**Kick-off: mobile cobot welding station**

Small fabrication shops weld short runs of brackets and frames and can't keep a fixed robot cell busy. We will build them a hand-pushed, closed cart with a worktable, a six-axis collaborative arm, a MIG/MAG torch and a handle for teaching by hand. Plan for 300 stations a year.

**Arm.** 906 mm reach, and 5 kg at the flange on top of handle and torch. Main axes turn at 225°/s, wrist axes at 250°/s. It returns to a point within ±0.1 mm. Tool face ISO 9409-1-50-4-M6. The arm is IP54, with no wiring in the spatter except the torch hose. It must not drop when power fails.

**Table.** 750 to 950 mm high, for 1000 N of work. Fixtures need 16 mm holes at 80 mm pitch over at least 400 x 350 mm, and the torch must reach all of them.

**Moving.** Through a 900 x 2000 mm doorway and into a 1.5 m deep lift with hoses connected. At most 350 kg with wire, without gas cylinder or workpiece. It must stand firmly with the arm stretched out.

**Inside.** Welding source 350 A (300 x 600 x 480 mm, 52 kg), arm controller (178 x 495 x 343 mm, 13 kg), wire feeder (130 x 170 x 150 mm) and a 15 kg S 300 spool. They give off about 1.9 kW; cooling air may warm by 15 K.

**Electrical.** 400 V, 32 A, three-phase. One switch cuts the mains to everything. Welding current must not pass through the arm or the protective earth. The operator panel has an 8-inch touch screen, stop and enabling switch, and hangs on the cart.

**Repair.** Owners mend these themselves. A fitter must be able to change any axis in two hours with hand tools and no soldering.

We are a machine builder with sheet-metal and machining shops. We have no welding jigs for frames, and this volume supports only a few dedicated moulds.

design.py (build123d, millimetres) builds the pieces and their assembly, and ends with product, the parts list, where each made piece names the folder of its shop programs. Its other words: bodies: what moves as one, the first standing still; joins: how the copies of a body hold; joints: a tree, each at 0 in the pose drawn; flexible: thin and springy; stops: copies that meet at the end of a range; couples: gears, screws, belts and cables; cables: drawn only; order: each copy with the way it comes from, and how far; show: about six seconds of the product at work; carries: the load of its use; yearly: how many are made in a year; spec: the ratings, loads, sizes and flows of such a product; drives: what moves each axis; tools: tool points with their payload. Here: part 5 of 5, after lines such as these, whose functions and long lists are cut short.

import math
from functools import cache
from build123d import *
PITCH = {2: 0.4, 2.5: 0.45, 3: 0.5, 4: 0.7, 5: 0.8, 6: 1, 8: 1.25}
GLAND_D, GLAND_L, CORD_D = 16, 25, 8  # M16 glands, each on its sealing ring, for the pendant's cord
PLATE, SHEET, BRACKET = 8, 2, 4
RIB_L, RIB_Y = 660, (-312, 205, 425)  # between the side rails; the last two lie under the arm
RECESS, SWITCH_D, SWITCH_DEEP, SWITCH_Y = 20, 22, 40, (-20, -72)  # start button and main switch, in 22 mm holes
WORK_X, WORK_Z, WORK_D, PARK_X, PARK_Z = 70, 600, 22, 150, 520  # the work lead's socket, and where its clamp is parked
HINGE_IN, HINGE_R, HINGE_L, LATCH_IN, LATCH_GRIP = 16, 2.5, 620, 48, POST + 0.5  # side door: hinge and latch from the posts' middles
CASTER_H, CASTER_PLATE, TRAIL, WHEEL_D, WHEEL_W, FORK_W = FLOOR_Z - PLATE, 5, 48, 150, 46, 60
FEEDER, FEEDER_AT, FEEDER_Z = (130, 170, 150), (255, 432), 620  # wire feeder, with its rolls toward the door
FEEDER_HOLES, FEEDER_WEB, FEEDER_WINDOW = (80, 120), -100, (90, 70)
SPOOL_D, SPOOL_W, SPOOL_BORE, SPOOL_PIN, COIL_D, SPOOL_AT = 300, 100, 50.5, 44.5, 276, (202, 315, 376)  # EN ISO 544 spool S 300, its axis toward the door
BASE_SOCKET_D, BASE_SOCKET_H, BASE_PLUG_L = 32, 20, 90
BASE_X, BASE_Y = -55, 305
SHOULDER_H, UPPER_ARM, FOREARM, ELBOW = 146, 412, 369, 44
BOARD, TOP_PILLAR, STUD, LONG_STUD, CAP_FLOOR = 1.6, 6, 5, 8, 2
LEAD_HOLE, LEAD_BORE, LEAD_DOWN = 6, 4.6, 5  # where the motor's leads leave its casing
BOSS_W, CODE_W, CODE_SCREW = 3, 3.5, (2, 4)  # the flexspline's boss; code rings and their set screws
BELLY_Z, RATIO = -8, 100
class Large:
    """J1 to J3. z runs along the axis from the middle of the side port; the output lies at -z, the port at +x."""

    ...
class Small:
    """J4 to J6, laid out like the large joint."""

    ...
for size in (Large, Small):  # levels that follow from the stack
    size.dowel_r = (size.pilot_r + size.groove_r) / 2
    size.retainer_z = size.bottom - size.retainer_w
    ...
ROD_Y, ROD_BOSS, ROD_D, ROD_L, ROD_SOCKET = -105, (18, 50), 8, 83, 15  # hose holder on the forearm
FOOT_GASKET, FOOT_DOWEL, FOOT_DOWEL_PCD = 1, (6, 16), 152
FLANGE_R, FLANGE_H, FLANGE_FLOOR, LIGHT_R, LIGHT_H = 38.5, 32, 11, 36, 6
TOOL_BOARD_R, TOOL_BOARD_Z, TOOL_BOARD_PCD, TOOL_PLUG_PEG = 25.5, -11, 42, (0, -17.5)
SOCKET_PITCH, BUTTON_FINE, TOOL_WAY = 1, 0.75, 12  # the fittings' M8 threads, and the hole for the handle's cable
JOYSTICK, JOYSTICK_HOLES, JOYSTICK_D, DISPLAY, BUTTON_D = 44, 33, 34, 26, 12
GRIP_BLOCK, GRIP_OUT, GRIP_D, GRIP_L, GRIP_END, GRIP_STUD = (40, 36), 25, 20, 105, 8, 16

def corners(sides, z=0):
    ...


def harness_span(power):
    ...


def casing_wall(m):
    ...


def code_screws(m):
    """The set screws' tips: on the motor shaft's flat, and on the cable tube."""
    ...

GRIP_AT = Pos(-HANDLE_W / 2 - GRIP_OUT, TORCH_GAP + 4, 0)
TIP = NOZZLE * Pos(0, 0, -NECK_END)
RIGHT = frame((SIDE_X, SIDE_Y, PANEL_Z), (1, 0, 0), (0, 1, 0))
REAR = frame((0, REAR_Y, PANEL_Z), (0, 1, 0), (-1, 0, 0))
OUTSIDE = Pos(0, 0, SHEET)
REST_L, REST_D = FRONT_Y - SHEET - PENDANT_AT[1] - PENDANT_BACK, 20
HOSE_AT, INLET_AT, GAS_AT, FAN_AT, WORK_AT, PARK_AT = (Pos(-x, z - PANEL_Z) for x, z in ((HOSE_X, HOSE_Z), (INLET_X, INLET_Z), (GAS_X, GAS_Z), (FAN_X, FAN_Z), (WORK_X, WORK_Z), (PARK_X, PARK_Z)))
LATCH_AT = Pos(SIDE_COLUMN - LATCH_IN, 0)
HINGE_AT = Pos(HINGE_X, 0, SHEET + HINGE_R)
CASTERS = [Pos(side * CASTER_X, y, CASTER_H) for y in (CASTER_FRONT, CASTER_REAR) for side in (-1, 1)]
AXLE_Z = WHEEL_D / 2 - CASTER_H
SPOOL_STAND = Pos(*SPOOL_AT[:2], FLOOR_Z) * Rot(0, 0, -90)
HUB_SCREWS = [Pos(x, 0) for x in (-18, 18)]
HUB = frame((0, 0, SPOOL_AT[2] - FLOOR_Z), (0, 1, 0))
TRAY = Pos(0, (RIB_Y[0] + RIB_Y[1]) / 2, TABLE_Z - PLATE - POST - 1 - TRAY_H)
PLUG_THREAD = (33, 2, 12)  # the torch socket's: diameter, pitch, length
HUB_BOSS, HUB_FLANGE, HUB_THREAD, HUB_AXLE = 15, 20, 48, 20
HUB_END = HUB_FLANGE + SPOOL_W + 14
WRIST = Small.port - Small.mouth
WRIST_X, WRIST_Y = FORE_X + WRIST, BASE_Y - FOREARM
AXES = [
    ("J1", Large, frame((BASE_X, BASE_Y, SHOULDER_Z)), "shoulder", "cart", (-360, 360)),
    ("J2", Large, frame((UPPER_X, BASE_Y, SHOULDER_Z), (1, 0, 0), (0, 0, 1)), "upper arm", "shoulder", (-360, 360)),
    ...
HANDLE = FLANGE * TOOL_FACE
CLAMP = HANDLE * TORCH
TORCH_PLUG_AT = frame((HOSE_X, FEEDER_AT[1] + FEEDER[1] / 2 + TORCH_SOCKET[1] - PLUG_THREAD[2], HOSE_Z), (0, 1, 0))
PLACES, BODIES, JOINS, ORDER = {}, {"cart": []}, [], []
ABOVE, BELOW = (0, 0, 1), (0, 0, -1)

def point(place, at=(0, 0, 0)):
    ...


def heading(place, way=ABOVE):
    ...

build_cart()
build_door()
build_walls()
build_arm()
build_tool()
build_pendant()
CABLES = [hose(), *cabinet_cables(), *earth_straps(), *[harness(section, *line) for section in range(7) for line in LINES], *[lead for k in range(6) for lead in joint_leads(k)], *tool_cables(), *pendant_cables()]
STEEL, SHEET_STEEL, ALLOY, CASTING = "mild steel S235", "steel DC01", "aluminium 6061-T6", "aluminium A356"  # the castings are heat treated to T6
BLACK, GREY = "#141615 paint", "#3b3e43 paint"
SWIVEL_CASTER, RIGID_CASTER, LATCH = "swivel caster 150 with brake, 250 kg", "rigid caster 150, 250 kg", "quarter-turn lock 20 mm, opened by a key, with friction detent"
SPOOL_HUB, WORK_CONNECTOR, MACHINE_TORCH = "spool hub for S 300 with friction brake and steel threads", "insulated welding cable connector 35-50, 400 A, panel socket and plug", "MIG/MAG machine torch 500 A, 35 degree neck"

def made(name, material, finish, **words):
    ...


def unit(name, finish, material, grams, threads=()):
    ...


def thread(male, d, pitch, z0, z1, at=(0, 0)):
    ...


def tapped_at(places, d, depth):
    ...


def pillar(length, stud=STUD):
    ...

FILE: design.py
def joint_pieces(m, gear, motor, brake, bearings, grams):
    """grams: roller bearing, gear, motor, brake, encoders, tube's bearing."""
    roller, encoder = "crossed roller bearing {}x{}x{}, sealed".format(*m.bearing), f"dual magnetic ring encoder {m.code_d} mm, 19 bit, 3.3 V, with a turn counter that needs no power"
    steady = "ball bearing {} {}x{}x{}, sealed".format(bearings[2], *m.tube_bearing)
    cap_screw = lambda sizes: {"bought": "ISO4762 M{}x{}".format(*sizes)}
    share = lambda k, part: round(grams[k] * part, 1)
    set_screw = lambda at: [{"male": False, "d": CODE_SCREW[0], "pitch": PITCH[CODE_SCREW[0]], "from": point(at), "to": [-m.code_d / 2, *point(at)[1:]]}]
    bought = {
        "dowel": {"bought": "ISO2338 {}x{}".format(*m.dowel)},
        "roller outer ring": unit(roller, "steel", "bearing steel 100Cr6", share(0, 0.6)),
        "roller inner ring": unit(roller, "steel", "bearing steel 100Cr6", share(0, 0.4)),
        "flexspline": unit(gear, "steel", "alloy steel 42CrMo4", share(1, 0.22)),
        "circular spline": unit(gear, "blackened steel", "ductile iron", share(1, 0.38)),
        "wave generator": unit(gear, "steel", "bearing steel 100Cr6", share(1, 0.4)),
        "face seal": unit(f"axial face seal {2 * m.seal_r:g} mm", "black rubber", "rubber NBR", 3),
        "shaft seal": unit("rotary shaft seal {}x{}x{}".format(m.tube_d, *m.shaft_seal), "black rubber", "rubber NBR", 1),
        "cable guard": unit(f"slit cable bush {m.tube_bore} mm", "black rubber", "rubber EPDM", 0.4),
        "lead bush": unit(f"cable bush {LEAD_HOLE} x {casing_wall(m):g}", "black rubber", "rubber EPDM", 0.2),
        "flange guard": unit(f"slit cable bush {m.tube_d} x {m.guard_bore:g}", "black rubber", "rubber EPDM", 1),
        "harness clip": unit(f"flat cable clip {harness_span(m.wire_d):.0f} mm, for M3", "black plastic", "PA6", 0.3),
        "stator": unit(motor, "copper", "steel", share(2, 0.7)),
        "rotor": unit(motor, "nickel", "steel", share(2, 0.3)),
        "brake body": unit(brake, "zinc steel", "steel", share(3, 0.88)),
        "brake disc": unit(brake, "#6b5a45 plastic", "steel", share(3, 0.12)),
        "motor code ring": unit(encoder + ": motor ring", "blackened steel", "steel", share(4, 0.25), set_screw(code_screws(m)[0])),
        "output code ring": unit(encoder + ": output ring", "blackened steel", "steel", share(4, 0.3), set_screw(code_screws(m)[1])),
        "encoder reader": unit(encoder + ": reader, in its carrier", "aluminium", "aluminium", share(4, 0.45)),
        "tube bearing outer": unit(steady, "steel", "bearing steel 100Cr6", share(5, 0.6)),
        "tube bearing inner": unit(steady, "steel", "bearing steel 100Cr6", share(5, 0.4)),
        "thermal pad": unit("self-adhesive thermal gap pad {}x{}, 3 W/mK".format(*m.pad), "#8fa3b8 rubber", "silicone", 2),
        "pillar": pillar(m.pillar, LONG_STUD),
        "flexspline screw": cap_screw(m.boss_screw), "flange screw": cap_screw(m.flange_screw), "wave screw": cap_screw(m.wave_screw), "tie screw": cap_screw(m.tie_screw), "brake screw": cap_screw(m.brake_screw),
        "clamp screw": {**cap_screw(m.clamp_screw), "finish": "blackened steel"},
        "retainer screw": {"bought": "ISO10642 M{}x{}".format(*m.retainer_screw)},
        **{f"{end} bearing {race}": {"bought": f"BEARING {number}"} for end, number in zip(("front", "rear"), bearings) for race in ("outer", "inner")},  # sealed on both sides
    }
    pieces = {f"{m.name} {name}": words for name, words in bought.items()}
    for name, material, finish in (("housing", CASTING, GREY), ("cap", "PC-ABS", "white plastic"), ("gasket", "foam", "dark grey rubber"), ("clamp half", ALLOY, BLACK),
                                   ("retainer", ALLOY, "aluminium"), ("hub", "alloy steel 42CrMo4", "blackened steel"), ("output flange", ALLOY, "aluminium"), ("cable tube", "stainless steel 303", "stainless steel"),
                                   ("motor shaft", "steel C45", "blackened steel"), ("motor casing", ALLOY, "aluminium"), ("rear plate", ALLOY, "aluminium"), ("encoder cover", ALLOY, "aluminium"),
                                   ("drive board", "FR4", "green")):
        pieces |= made(f"{m.name} {name}", material, finish)
    return pieces


def arm_words():
    """Each axis with its rotor, gear and drive. The flexspline turns against the wave generator."""
    joints, couples, drives = [], [], []
    for k, (axis, m, at, body, output, limits) in enumerate(AXES):
        copy = lambda name: f"{m.name} {name}-{k % 3 + 1}"
        rides = k < 2  # the housings of J1 and J2 turn on their outputs
        way = heading(at, ABOVE if rides else BELOW)
        joints += [{"name": axis, "type": "hinge", "on": output if rides else body, "moves": body if rides else output, "at": point(at), "axis": way, "range": list(limits)},
                   {"name": f"{axis} rotor", "type": "hinge", "on": body, "moves": f"{axis} rotor", "at": point(at), "axis": way}]
        couples.append({"follows": f"{axis} rotor", "drive": axis, "ratio": RATIO if rides else -RATIO, "between": [copy("wave generator"), copy("flexspline")], "unit": True})
        drives.append({"joint": axis, "by": [copy("stator"), copy("rotor")], "rated": m.rated, "peak": m.peak, "speed": m.speed, "brake": True})
    return joints, couples, drives


def cart_joints():
    joints = [{"name": "latch", "type": "hinge", "on": "door", "moves": "latch", "at": point(RIGHT * LATCH_AT), "axis": heading(RIGHT), "holds_by": ["Latch spindle-1", "Latch body-1"]},
              {"name": "door", "type": "hinge", "on": "cart", "moves": "door", "at": point(RIGHT * HINGE_AT), "axis": [0, 0, -1], "range": [0, 175], "after": {"latch": 90}, "holds_by": "hand"},
              {"name": "tray", "type": "slide", "on": "cart", "moves": "tray", "at": point(TRAY), "axis": [1, 0, 0], "range": [0, RIB_L + 20], "after": {"latch": 90, "door": 120}, "comes_out": True},
              {"name": "spool", "type": "hinge", "on": "cart", "moves": "spool", "at": point(SPOOL_STAND * HUB), "axis": heading(SPOOL_STAND * HUB), "holds_by": ["Spool sleeve-1", "Spool hub-1"]}]
    for k, at in enumerate(CASTERS):
        swivels = k < 2
        if swivels:
            joints.append({"name": f"swivel {k + 1}", "type": "hinge", "on": "cart", "moves": f"fork {k + 1}", "at": point(at), "axis": [0, 0, 1]})
        joints.append({"name": f"wheel {k + 1}", "type": "hinge", "on": f"fork {k + 1}" if swivels else "cart", "moves": f"wheel {k + 1}", "at": point(at, (0, -TRAIL * swivels, AXLE_Z)), "axis": [1, 0, 0]})
    return joints


def torch_at(x, y, z, turn):
    """The axes' values that hold the flange, facing down, over (x, y) at height z above the table."""
    dx, dy, side = x - BASE_X, y - BASE_Y, WRIST_X - BASE_X
    out = math.sqrt(dx * dx + dy * dy - side * side)
    base = math.degrees(math.atan2(dy, dx) - math.atan2(-out, side))
    ahead, high = out - WRIST, z + FLANGE_H - Small.mouth - SHOULDER_H
    span = math.hypot(ahead, high)
    shoulder = 90 - math.degrees(math.atan2(high, ahead) + math.acos((UPPER_ARM**2 + span**2 - FOREARM**2) / (2 * UPPER_ARM * span)))
    elbow = math.degrees(math.acos((UPPER_ARM**2 + FOREARM**2 - span**2) / (2 * UPPER_ARM * FOREARM))) - 90
    return {name: round(value, 1) for name, value in (("J1", base), ("J2", shoulder), ("J3", elbow), ("J4", elbow - shoulder), ("J5", 0), ("J6", turn))}


def on_seam(share):
    return (-270 + 400 * share, -60 - 370 * share)


TIP_AT = point(CLAMP * TIP)
WELD_Z = HANDLE.position.Z - TIP_AT[2] + 15  # the flange's height when the wire's end is on the table
ARM_JOINTS, COUPLES, DRIVES = arm_words()

product = {
    "name": "Mobile cobot welding station",
    "yearly": 300,
    "pieces": {
        **made("Floor plate", STEEL, BLACK),
        **made("Corner post", STEEL, BLACK),
        **made("Centre post", STEEL, BLACK),
        **made("Table top", STEEL, "blackened steel"),
        **made("Rib", STEEL, BLACK),
        **made("Rail", STEEL, BLACK),
        **made("Left panel", SHEET_STEEL, BLACK),
        **made("Panel tab", STEEL, BLACK),
        **made("Tube key", STEEL, BLACK),
        **made("Vent panel", SHEET_STEEL, BLACK),
        **made("Front panel", SHEET_STEEL, BLACK),
        **made("Rear panel", SHEET_STEEL, BLACK),
        **made("Side door", SHEET_STEEL, BLACK),
        **made("Switch box", SHEET_STEEL, BLACK),
        **made("Switch plate", "aluminium 5052-H32", "grey paint"),
        **made("Spatter tray", "aluminium 5052-H32", "aluminium"),
        **made("Tray runner", SHEET_STEEL, BLACK),
        "Rest": unit(f"insulating stand-off {REST_D} x {REST_L:g} with M6 stud", "black plastic", "PA6-GF30", 42, [thread(True, 6, 1, 0, -10)]),
        "Rest nut": {"bought": "ISO7040 M6"},
        **made("Pendant hook", STEEL, BLACK),
        **made("Feeder bracket", STEEL, BLACK),
        **made("Spool bracket", STEEL, BLACK),
        "Swivel plate": unit(SWIVEL_CASTER, "zinc steel", "steel", 550),
        "Swivel fork": unit(SWIVEL_CASTER, "zinc steel", "steel", 1100),
        "Swivel wheel": unit(SWIVEL_CASTER, "#c9c9c7 plastic", "PA6", 750),
        "Rigid fork": unit(RIGID_CASTER, "zinc steel", "steel", 800),
        "Rigid wheel": unit(RIGID_CASTER, "#c9c9c7 plastic", "PA6", 750),
        "Caster screw": {"bought": "ISO7380 M8x12"},
        "Caster bolt": {"bought": "ISO7380 M8x25", "finish": "blackened steel"},
        "Caster nut": {"bought": "ISO7040 M8"},

        "Base socket": unit("bulkhead connector M32, 48 V 63 A, standby and bus", "nickel", "brass", 130, [thread(True, BASE_SOCKET_D, 1.5, 0, -30)]),
        "Base socket nut": unit("lock nut M32x1.5", "zinc steel", "steel", 16, [thread(False, BASE_SOCKET_D, 1.5, 0, 5)]),
        "Base plug": unit("keyed cable plug M32, 48 V 63 A, standby and bus, with union nut and cord grip", "nickel", "brass", 190, [thread(False, BASE_SOCKET_D, 1.5, -16, -31)]),
        "Work socket": unit(WORK_CONNECTOR, "black plastic", "brass", 110, [thread(True, WORK_D, 1.5, 0, -16)]),
        "Work socket nut": unit("lock nut M22x1.5", "zinc steel", "steel", 15, [thread(False, WORK_D, 1.5, 0, 5)]),
        "Work plug": unit(WORK_CONNECTOR, "black rubber", "brass", 120),
        "Work clamp": unit("work clamp 400 A, spring tongs with copper jaws", "zinc steel", "steel", 420),
        "Torch plug": unit("central torch plug 500 A, with union nut and kink guard", "black plastic", "brass", 260, [thread(False, *PLUG_THREAD[:2], 0, PLUG_THREAD[2] + 1)]),
        "Earth stud": {"bought": "STUD M5x10"},
        "Earth tag": unit("toothed ring terminal 6 mm2 M5", "nickel", "copper", 2),
        "Earth nut": {"bought": "ISO7040 M5"},
        "Earth tag screw": {"bought": "ISO7380 M5x8"},
        "Welding source": unit("MIG/MAG welding source 350 A, 400 V 18 kVA, CAN, two-channel arc enable", "dark grey paint", "steel", 52000),
        "Controller": unit("cobot controller 230 V 1500 W, 48 V out, 30 A and 63 A for 2 s, 36 V 1 A standby with backup, safety unit for stop categories 1 and 2, safe distances, contact force and earth monitor, contactor and braking shunt", "light grey paint", "steel", 13000),
        "Floor screw": {"bought": "ISO4762 M6x12"},
        "Wire feeder": unit("four-roll wire feeder with gas valve and torch connector", "#9a1f1a paint", "steel", 6500, tapped_at(corners(FEEDER_HOLES), 6, 12) + [
            {"male": True, "d": PLUG_THREAD[0], "pitch": PLUG_THREAD[1], **{end: point(Pos(*FEEDER_AT, FEEDER_Z).inverse() * TORCH_PLUG_AT, (0, 0, z)) for end, z in (("from", 0), ("to", PLUG_THREAD[2]))}}]),
        "Spool hub": unit(SPOOL_HUB, "zinc steel", "steel", 520, tapped_at(HUB_SCREWS, 8, 14)),
        "Spool sleeve": unit(SPOOL_HUB, "black plastic", "PA6-GF30", 260, [thread(True, HUB_THREAD, 3, HUB_FLANGE + SPOOL_W - 2, HUB_END)]),
        "Hub screw": {"bought": "ISO4762 M8x16"},
        "Wire spool": unit("welding wire G3Si1 1.0, D300 spool, 15 kg", "copper", "steel", 15600),
        "Spool nut": unit("spool nut M48x3", "black plastic", "PA6-GF30", 40, [thread(False, HUB_THREAD, 3, 0, 12)]),
        "Start button": unit("green mushroom push button 22 mm, 24 V", "#8cc63f plastic", "PC", 45, [thread(True, SWITCH_D, 1.5, 0, -12)]),
        "Main switch": unit("knob for a 22 mm cam switch", "black plastic", "PA6", 30, [thread(True, SWITCH_D, 1.5, 0, -12)]),
        "Switch block": unit("four-pole main switch 400 V 32 A, with shrouded terminals and cord grips", "grey plastic", "PA6", 170, [thread(False, SWITCH_D, 1.5, 0, 20)]),
        "Switch nut": unit("ring nut M22x1.5", "black plastic", "PA6", 2, [thread(False, SWITCH_D, 1.5, 0, 5)]),
        "Gland": {"bought": "GLAND M16", "finish": "grey plastic"},
        "Gland nut": unit("lock nut M16x1.5", "zinc steel", "steel", 5, [thread(False, GLAND_D, 1.5, 0, 4)]),
        "Nipple nut": unit("lock nut M12x1.5", "zinc steel", "steel", 4, [thread(False, 12, 1.5, 0, 4)]),
        "Hose grommet": unit("grommet 64 x 41", "black rubber", "rubber EPDM", 22),
        "Mains inlet": unit("flush CEE inlet 400 V 32 A, five poles, with breaker C32, RCBO C10, earth rail, AC/DC earth current monitor and cord grips", "light grey plastic", "PA6", 1150),
        "Fan": unit("filter fan 325 x 325, G3 mat, blowing in, 230 V 130 W, 700 m3/h, with finger guard", "dark grey plastic", "ABS", 3400),
        "Inlet screw": {"bought": "ISO7380 M4x12"},
        "Lock nut": {"bought": "ISO10511 M4"},
        "Gas nipple": unit("gas bulkhead nipple M12x1.5", "brass", "brass", 25, [thread(True, 12, 1.5, 0, -10)]),
        "Panel screw": {"bought": "ISO7380 M4x8", "finish": "blackened steel"},
        "Hinge leaf": unit("continuous hinge 620 x 60", "zinc steel", "steel", 330),
        "Hinge flap": unit("continuous hinge 620 x 60", "zinc steel", "steel", 300),
        "Hinge screw": {"bought": "ISO7380 M4x10"},
        "Latch body": unit(LATCH, "chrome", "zinc", 60, [thread(True, 20, 1.5, SHEET, -14)]),
        "Latch spindle": unit(LATCH, "chrome", "zinc", 40, [thread(False, 4, 0.7, -LATCH_GRIP - 3.8, 7.2 - LATCH_GRIP)]),
        "Latch tongue": unit("latch tongue 45 mm", "zinc steel", "steel", 22),
        "Tongue screw": {"bought": "ISO7380 M4x10"},
        "Latch nut": unit("lock nut M20x1.5", "zinc steel", "steel", 6, [thread(False, 20, 1.5, 0, 4)]),
        **made("Foot", CASTING, GREY),
        **made("Upper arm", CASTING, GREY),
        **made("Forearm", CASTING, GREY),
        **made("Foot gasket", "rubber EPDM", "black rubber"),
        **made("Foot cover", SHEET_STEEL, BLACK),
        "Cover screw": {"bought": "ISO7380 M3x8", "finish": "blackened steel"},
        "Foot earth screw": {"bought": "ISO7380 M4x6"},
        "Foot screw": {"bought": "ISO4762 M8x25", "finish": "blackened steel"},
        "Foot dowel": {"bought": "ISO2338 {}x{}".format(*FOOT_DOWEL)},
        "Top pillar": pillar(TOP_PILLAR),
        "Cap screw": unit("button head sealing screw M3x6, with an O-ring under the head", "stainless steel", "stainless steel 304", 0.5, [thread(True, 3, 0.5, 0, -6)]),
        "Code ring screw": {"bought": "ISO4026 M{}x{}".format(*CODE_SCREW)},
        "Cable tie": {**unit("cable tie 2.5 mm", "black plastic", "PA6", 0.2), "flexible": True},
        "Clip screw": {"bought": "ISO7045 M3x6"},
        **made("Hose rod", "alloy steel 42CrMo4", "nickel", threads=[thread(True, 6, 1, ROD_L + 2, ROD_L + 8)]),
        "Rod screw": {"bought": "ISO4026 M4x5"},
        "Hose clamp": unit("pipe clamp 20 mm with M6 boss", "blackened steel", "stainless steel 304", 45, [thread(False, 6, 1, 0, 9)]),
        "Hose sleeve": unit("clamping sleeve for a 19 mm hose", "stainless steel", "stainless steel 304", 22),
        **made("Tool flange", ALLOY, "nickel"),
        "Handle cable seal": unit("cable seal 12 mm", "black rubber", "rubber EPDM", 0.7),
        "Tool dowel": {"bought": "ISO2338 6x12"},
        **made("Light ring", "acrylic", "white plastic"),
        "Tool socket": unit("M8 panel socket, 8 ways", "nickel", "brass", 6, [thread(True, 8, SOCKET_PITCH, 0, -10)]),
        "Tool button": unit("steel push button 8 mm, 24 V", "stainless steel", "stainless steel 304", 4, [thread(True, 8, BUTTON_FINE, 0, -10)]),
        "Tool pillar": pillar(TOOL_BOARD_Z + FLANGE_H - FLANGE_FLOOR),
        **made("Tool board", "FR4", "green"),
        "Tool harness clip": unit("self-adhesive flat cable clip 7 mm", "black plastic", "PA6", 0.2),
        "Board screw": {"bought": "ISO7045 M3x5"},
        **made("Handle body", ALLOY, "aluminium"),
        "Handle screw": {"bought": "ISO4762 M6x20"},
        **made("Faceplate", "aluminium 5052-H32", "aluminium"),
        "Standoff": {"bought": "STANDOFF M3x8"},
        "Joystick": unit("three-axis Hall joystick with button, 5 V", "black plastic", "PA6", 75),
        "Joystick screw": {"bought": "ISO7045 M3x8", "finish": "blackened steel"},
        "Joystick nut": {"bought": "CLINCH M3"},
        "Handle button": unit("steel push button 12 mm, IP65", "stainless steel", "stainless steel 304", 8, [thread(True, BUTTON_D, 0.75, 0, -12)]),
        "Button nut": unit("ring nut M12x0.75", "zinc steel", "steel", 1, [thread(False, BUTTON_D, 0.75, 0, 2)]),
        "Handle display": unit("1.4-inch colour display, SPI, 3.3 V", "#7fd0d6 plastic", "glass", 6),
        **made("Handle board", "FR4", "green"),
        "Faceplate screw": {"bought": "ISO7045 M3x8"},
        **made("Grip block", ALLOY, "aluminium", threads=[thread(False, 8, 1.25, 0, -GRIP_STUD - 1, tuple(GRIP_AT.position)[:2])]),
        "Grip screw": {"bought": "ISO4762 M5x45"},
        **made("Grip", ALLOY, "#e8b923 paint", threads=[thread(True, 8, 1.25, -2.5, -GRIP_STUD)]),
        **made("Torch clamp", ALLOY, "aluminium"),
        **made("Torch liner", "acetal (POM)", "black plastic"),
        "Torch": unit(MACHINE_TORCH, "nickel", "copper", 560),
        "Torch neck": unit(MACHINE_TORCH, "#1c1c1c plastic", "copper", 290),
        "Gas nozzle": unit(MACHINE_TORCH, "nickel", "copper", 100),
        "Pinch screw": {"bought": "ISO4762 M5x20"},
        "Release screw": {"bought": "ISO4762 M6x20", "finish": "blackened steel"},
        **made("Pendant front", "PC-ABS", "#a9a9a7 plastic"),
        **made("Pendant back", "PC-ABS", "#a9a9a7 plastic"),
        "Pendant seal": unit("closed-cell sponge cord 1.5 mm, 0.9 m", "dark grey rubber", "foam", 1),
        **made("Pendant hanger", STEEL, BLACK),
        "Hanger screw": {"bought": "TAPPING 2.9x9.5"},
        "Pendant screen": unit("8-inch touch panel computer, open frame, 24 V 8 W", "#c9dbe0 plastic", "glass", 560),
        "Pendant terminals": unit("spring terminal block, 24 ways, 24 V, on an adhesive base", "#d9822b plastic", "PA6", 14),
        "Key mat": unit("membrane keypad, 38 keys", "#dedede plastic", "PET", 18),
        "Key overlay": unit("keypad overlay", "#4a4d57 plastic", "PC", 11),
        "Stop button": unit("emergency stop 16 mm, two opening contacts, 24 V, IP65", "#d8203c plastic", "PA6", 25, [thread(True, 16, 1, 0, -12)]),
        "Mode selector": unit("mode selector 16 mm, three positions, 24 V, IP65", "light grey plastic", "PA6", 15, [thread(True, 16, 1, 0, -12)]),
        "Enabling switch": unit("three-position enabling switch 16 mm, two contacts, 24 V, IP65", "yellow plastic", "PA6", 15, [thread(True, 16, 1, 0, -12)]),
        "Brake release": unit("push button 16 mm, one closing contact, 24 V, IP65", "#2b5fb3 plastic", "PA6", 12, [thread(True, 16, 1, 0, -12)]),
        "Pendant nut": unit("ring nut M16x1", "black plastic", "PA6", 1, [thread(False, 16, 1, 0, 3)]),
        "Pendant screw": {"bought": "TAPPING 2.9x13"},
        **joint_pieces(Large, "strain wave reducer size 25, 100:1, high-torque cup set, 140 Nm mean, 204 Nm peak", "frameless servo motor 68 mm, 48 V, 1.8 Nm, 700 W", "spring-applied brake 66 mm, 24 V, 2.4 Nm",
                       (6805, 6804, 6702), (300, 420, 620, 310, 90, 3.5)),
        **joint_pieces(Small, "strain wave reducer size 17, 100:1, cup set, 39 Nm mean, 54 Nm peak", "frameless servo motor 48 mm, 48 V, 0.4 Nm, 170 W", "spring-applied brake 40 mm, 24 V, 0.4 Nm",
                       (6803, 6802, 6700), (130, 150, 170, 85, 35, 1.9)),
        **made("Small rotor sleeve", "free-cutting steel 11SMnPb30", "blackened steel"),
    },
    "bodies": BODIES,
    "joins": JOINS,
    "joints": ARM_JOINTS + cart_joints(),
    "stops": [{"joint": "tray", "at": 0, "between": ["Spatter tray-1", "Rail-2"]}],
    "couples": COUPLES,
    "drives": DRIVES,
    "tools": [{"on": "Tool flange-1", "at": point(HANDLE), "payload_kg": 5}],
    "cables": CABLES,
    "order": ORDER,
    "show": [
        {"move": torch_at(*on_seam(0), WELD_Z + 70, -30), "seconds": 1},
        {"move": torch_at(*on_seam(0), WELD_Z, -30), "seconds": 0.4},
        *[{"move": torch_at(*on_seam(k / 4), WELD_Z, -30 - 20 * k), "seconds": 0.45, "steady": True} for k in range(1, 5)],
        {"move": torch_at(*on_seam(1), WELD_Z, 105), "seconds": 1.3, "steady": True},
        {"move": {**torch_at(260, -160, WELD_Z + 30, 0), "J5": 40}, "seconds": 1},
        {"move": {axis[0]: 0 for axis in AXES}, "seconds": 1},
    ],
    "carries": [{"on": ["Table top-1"], "newtons": 1000}],
    "spec": {"grams": 280000, "volts": 400, "mates": [["Tool flange-1", "PCD 50"]],
             "flows": [{"of": "argon", "bar": 4, "in": point(REAR * OUTSIDE * GAS_AT, (0, 0, 10)), "out": point(REAR * OUTSIDE * GAS_AT, (0, 0, -18)), "bore": 4}]},
}
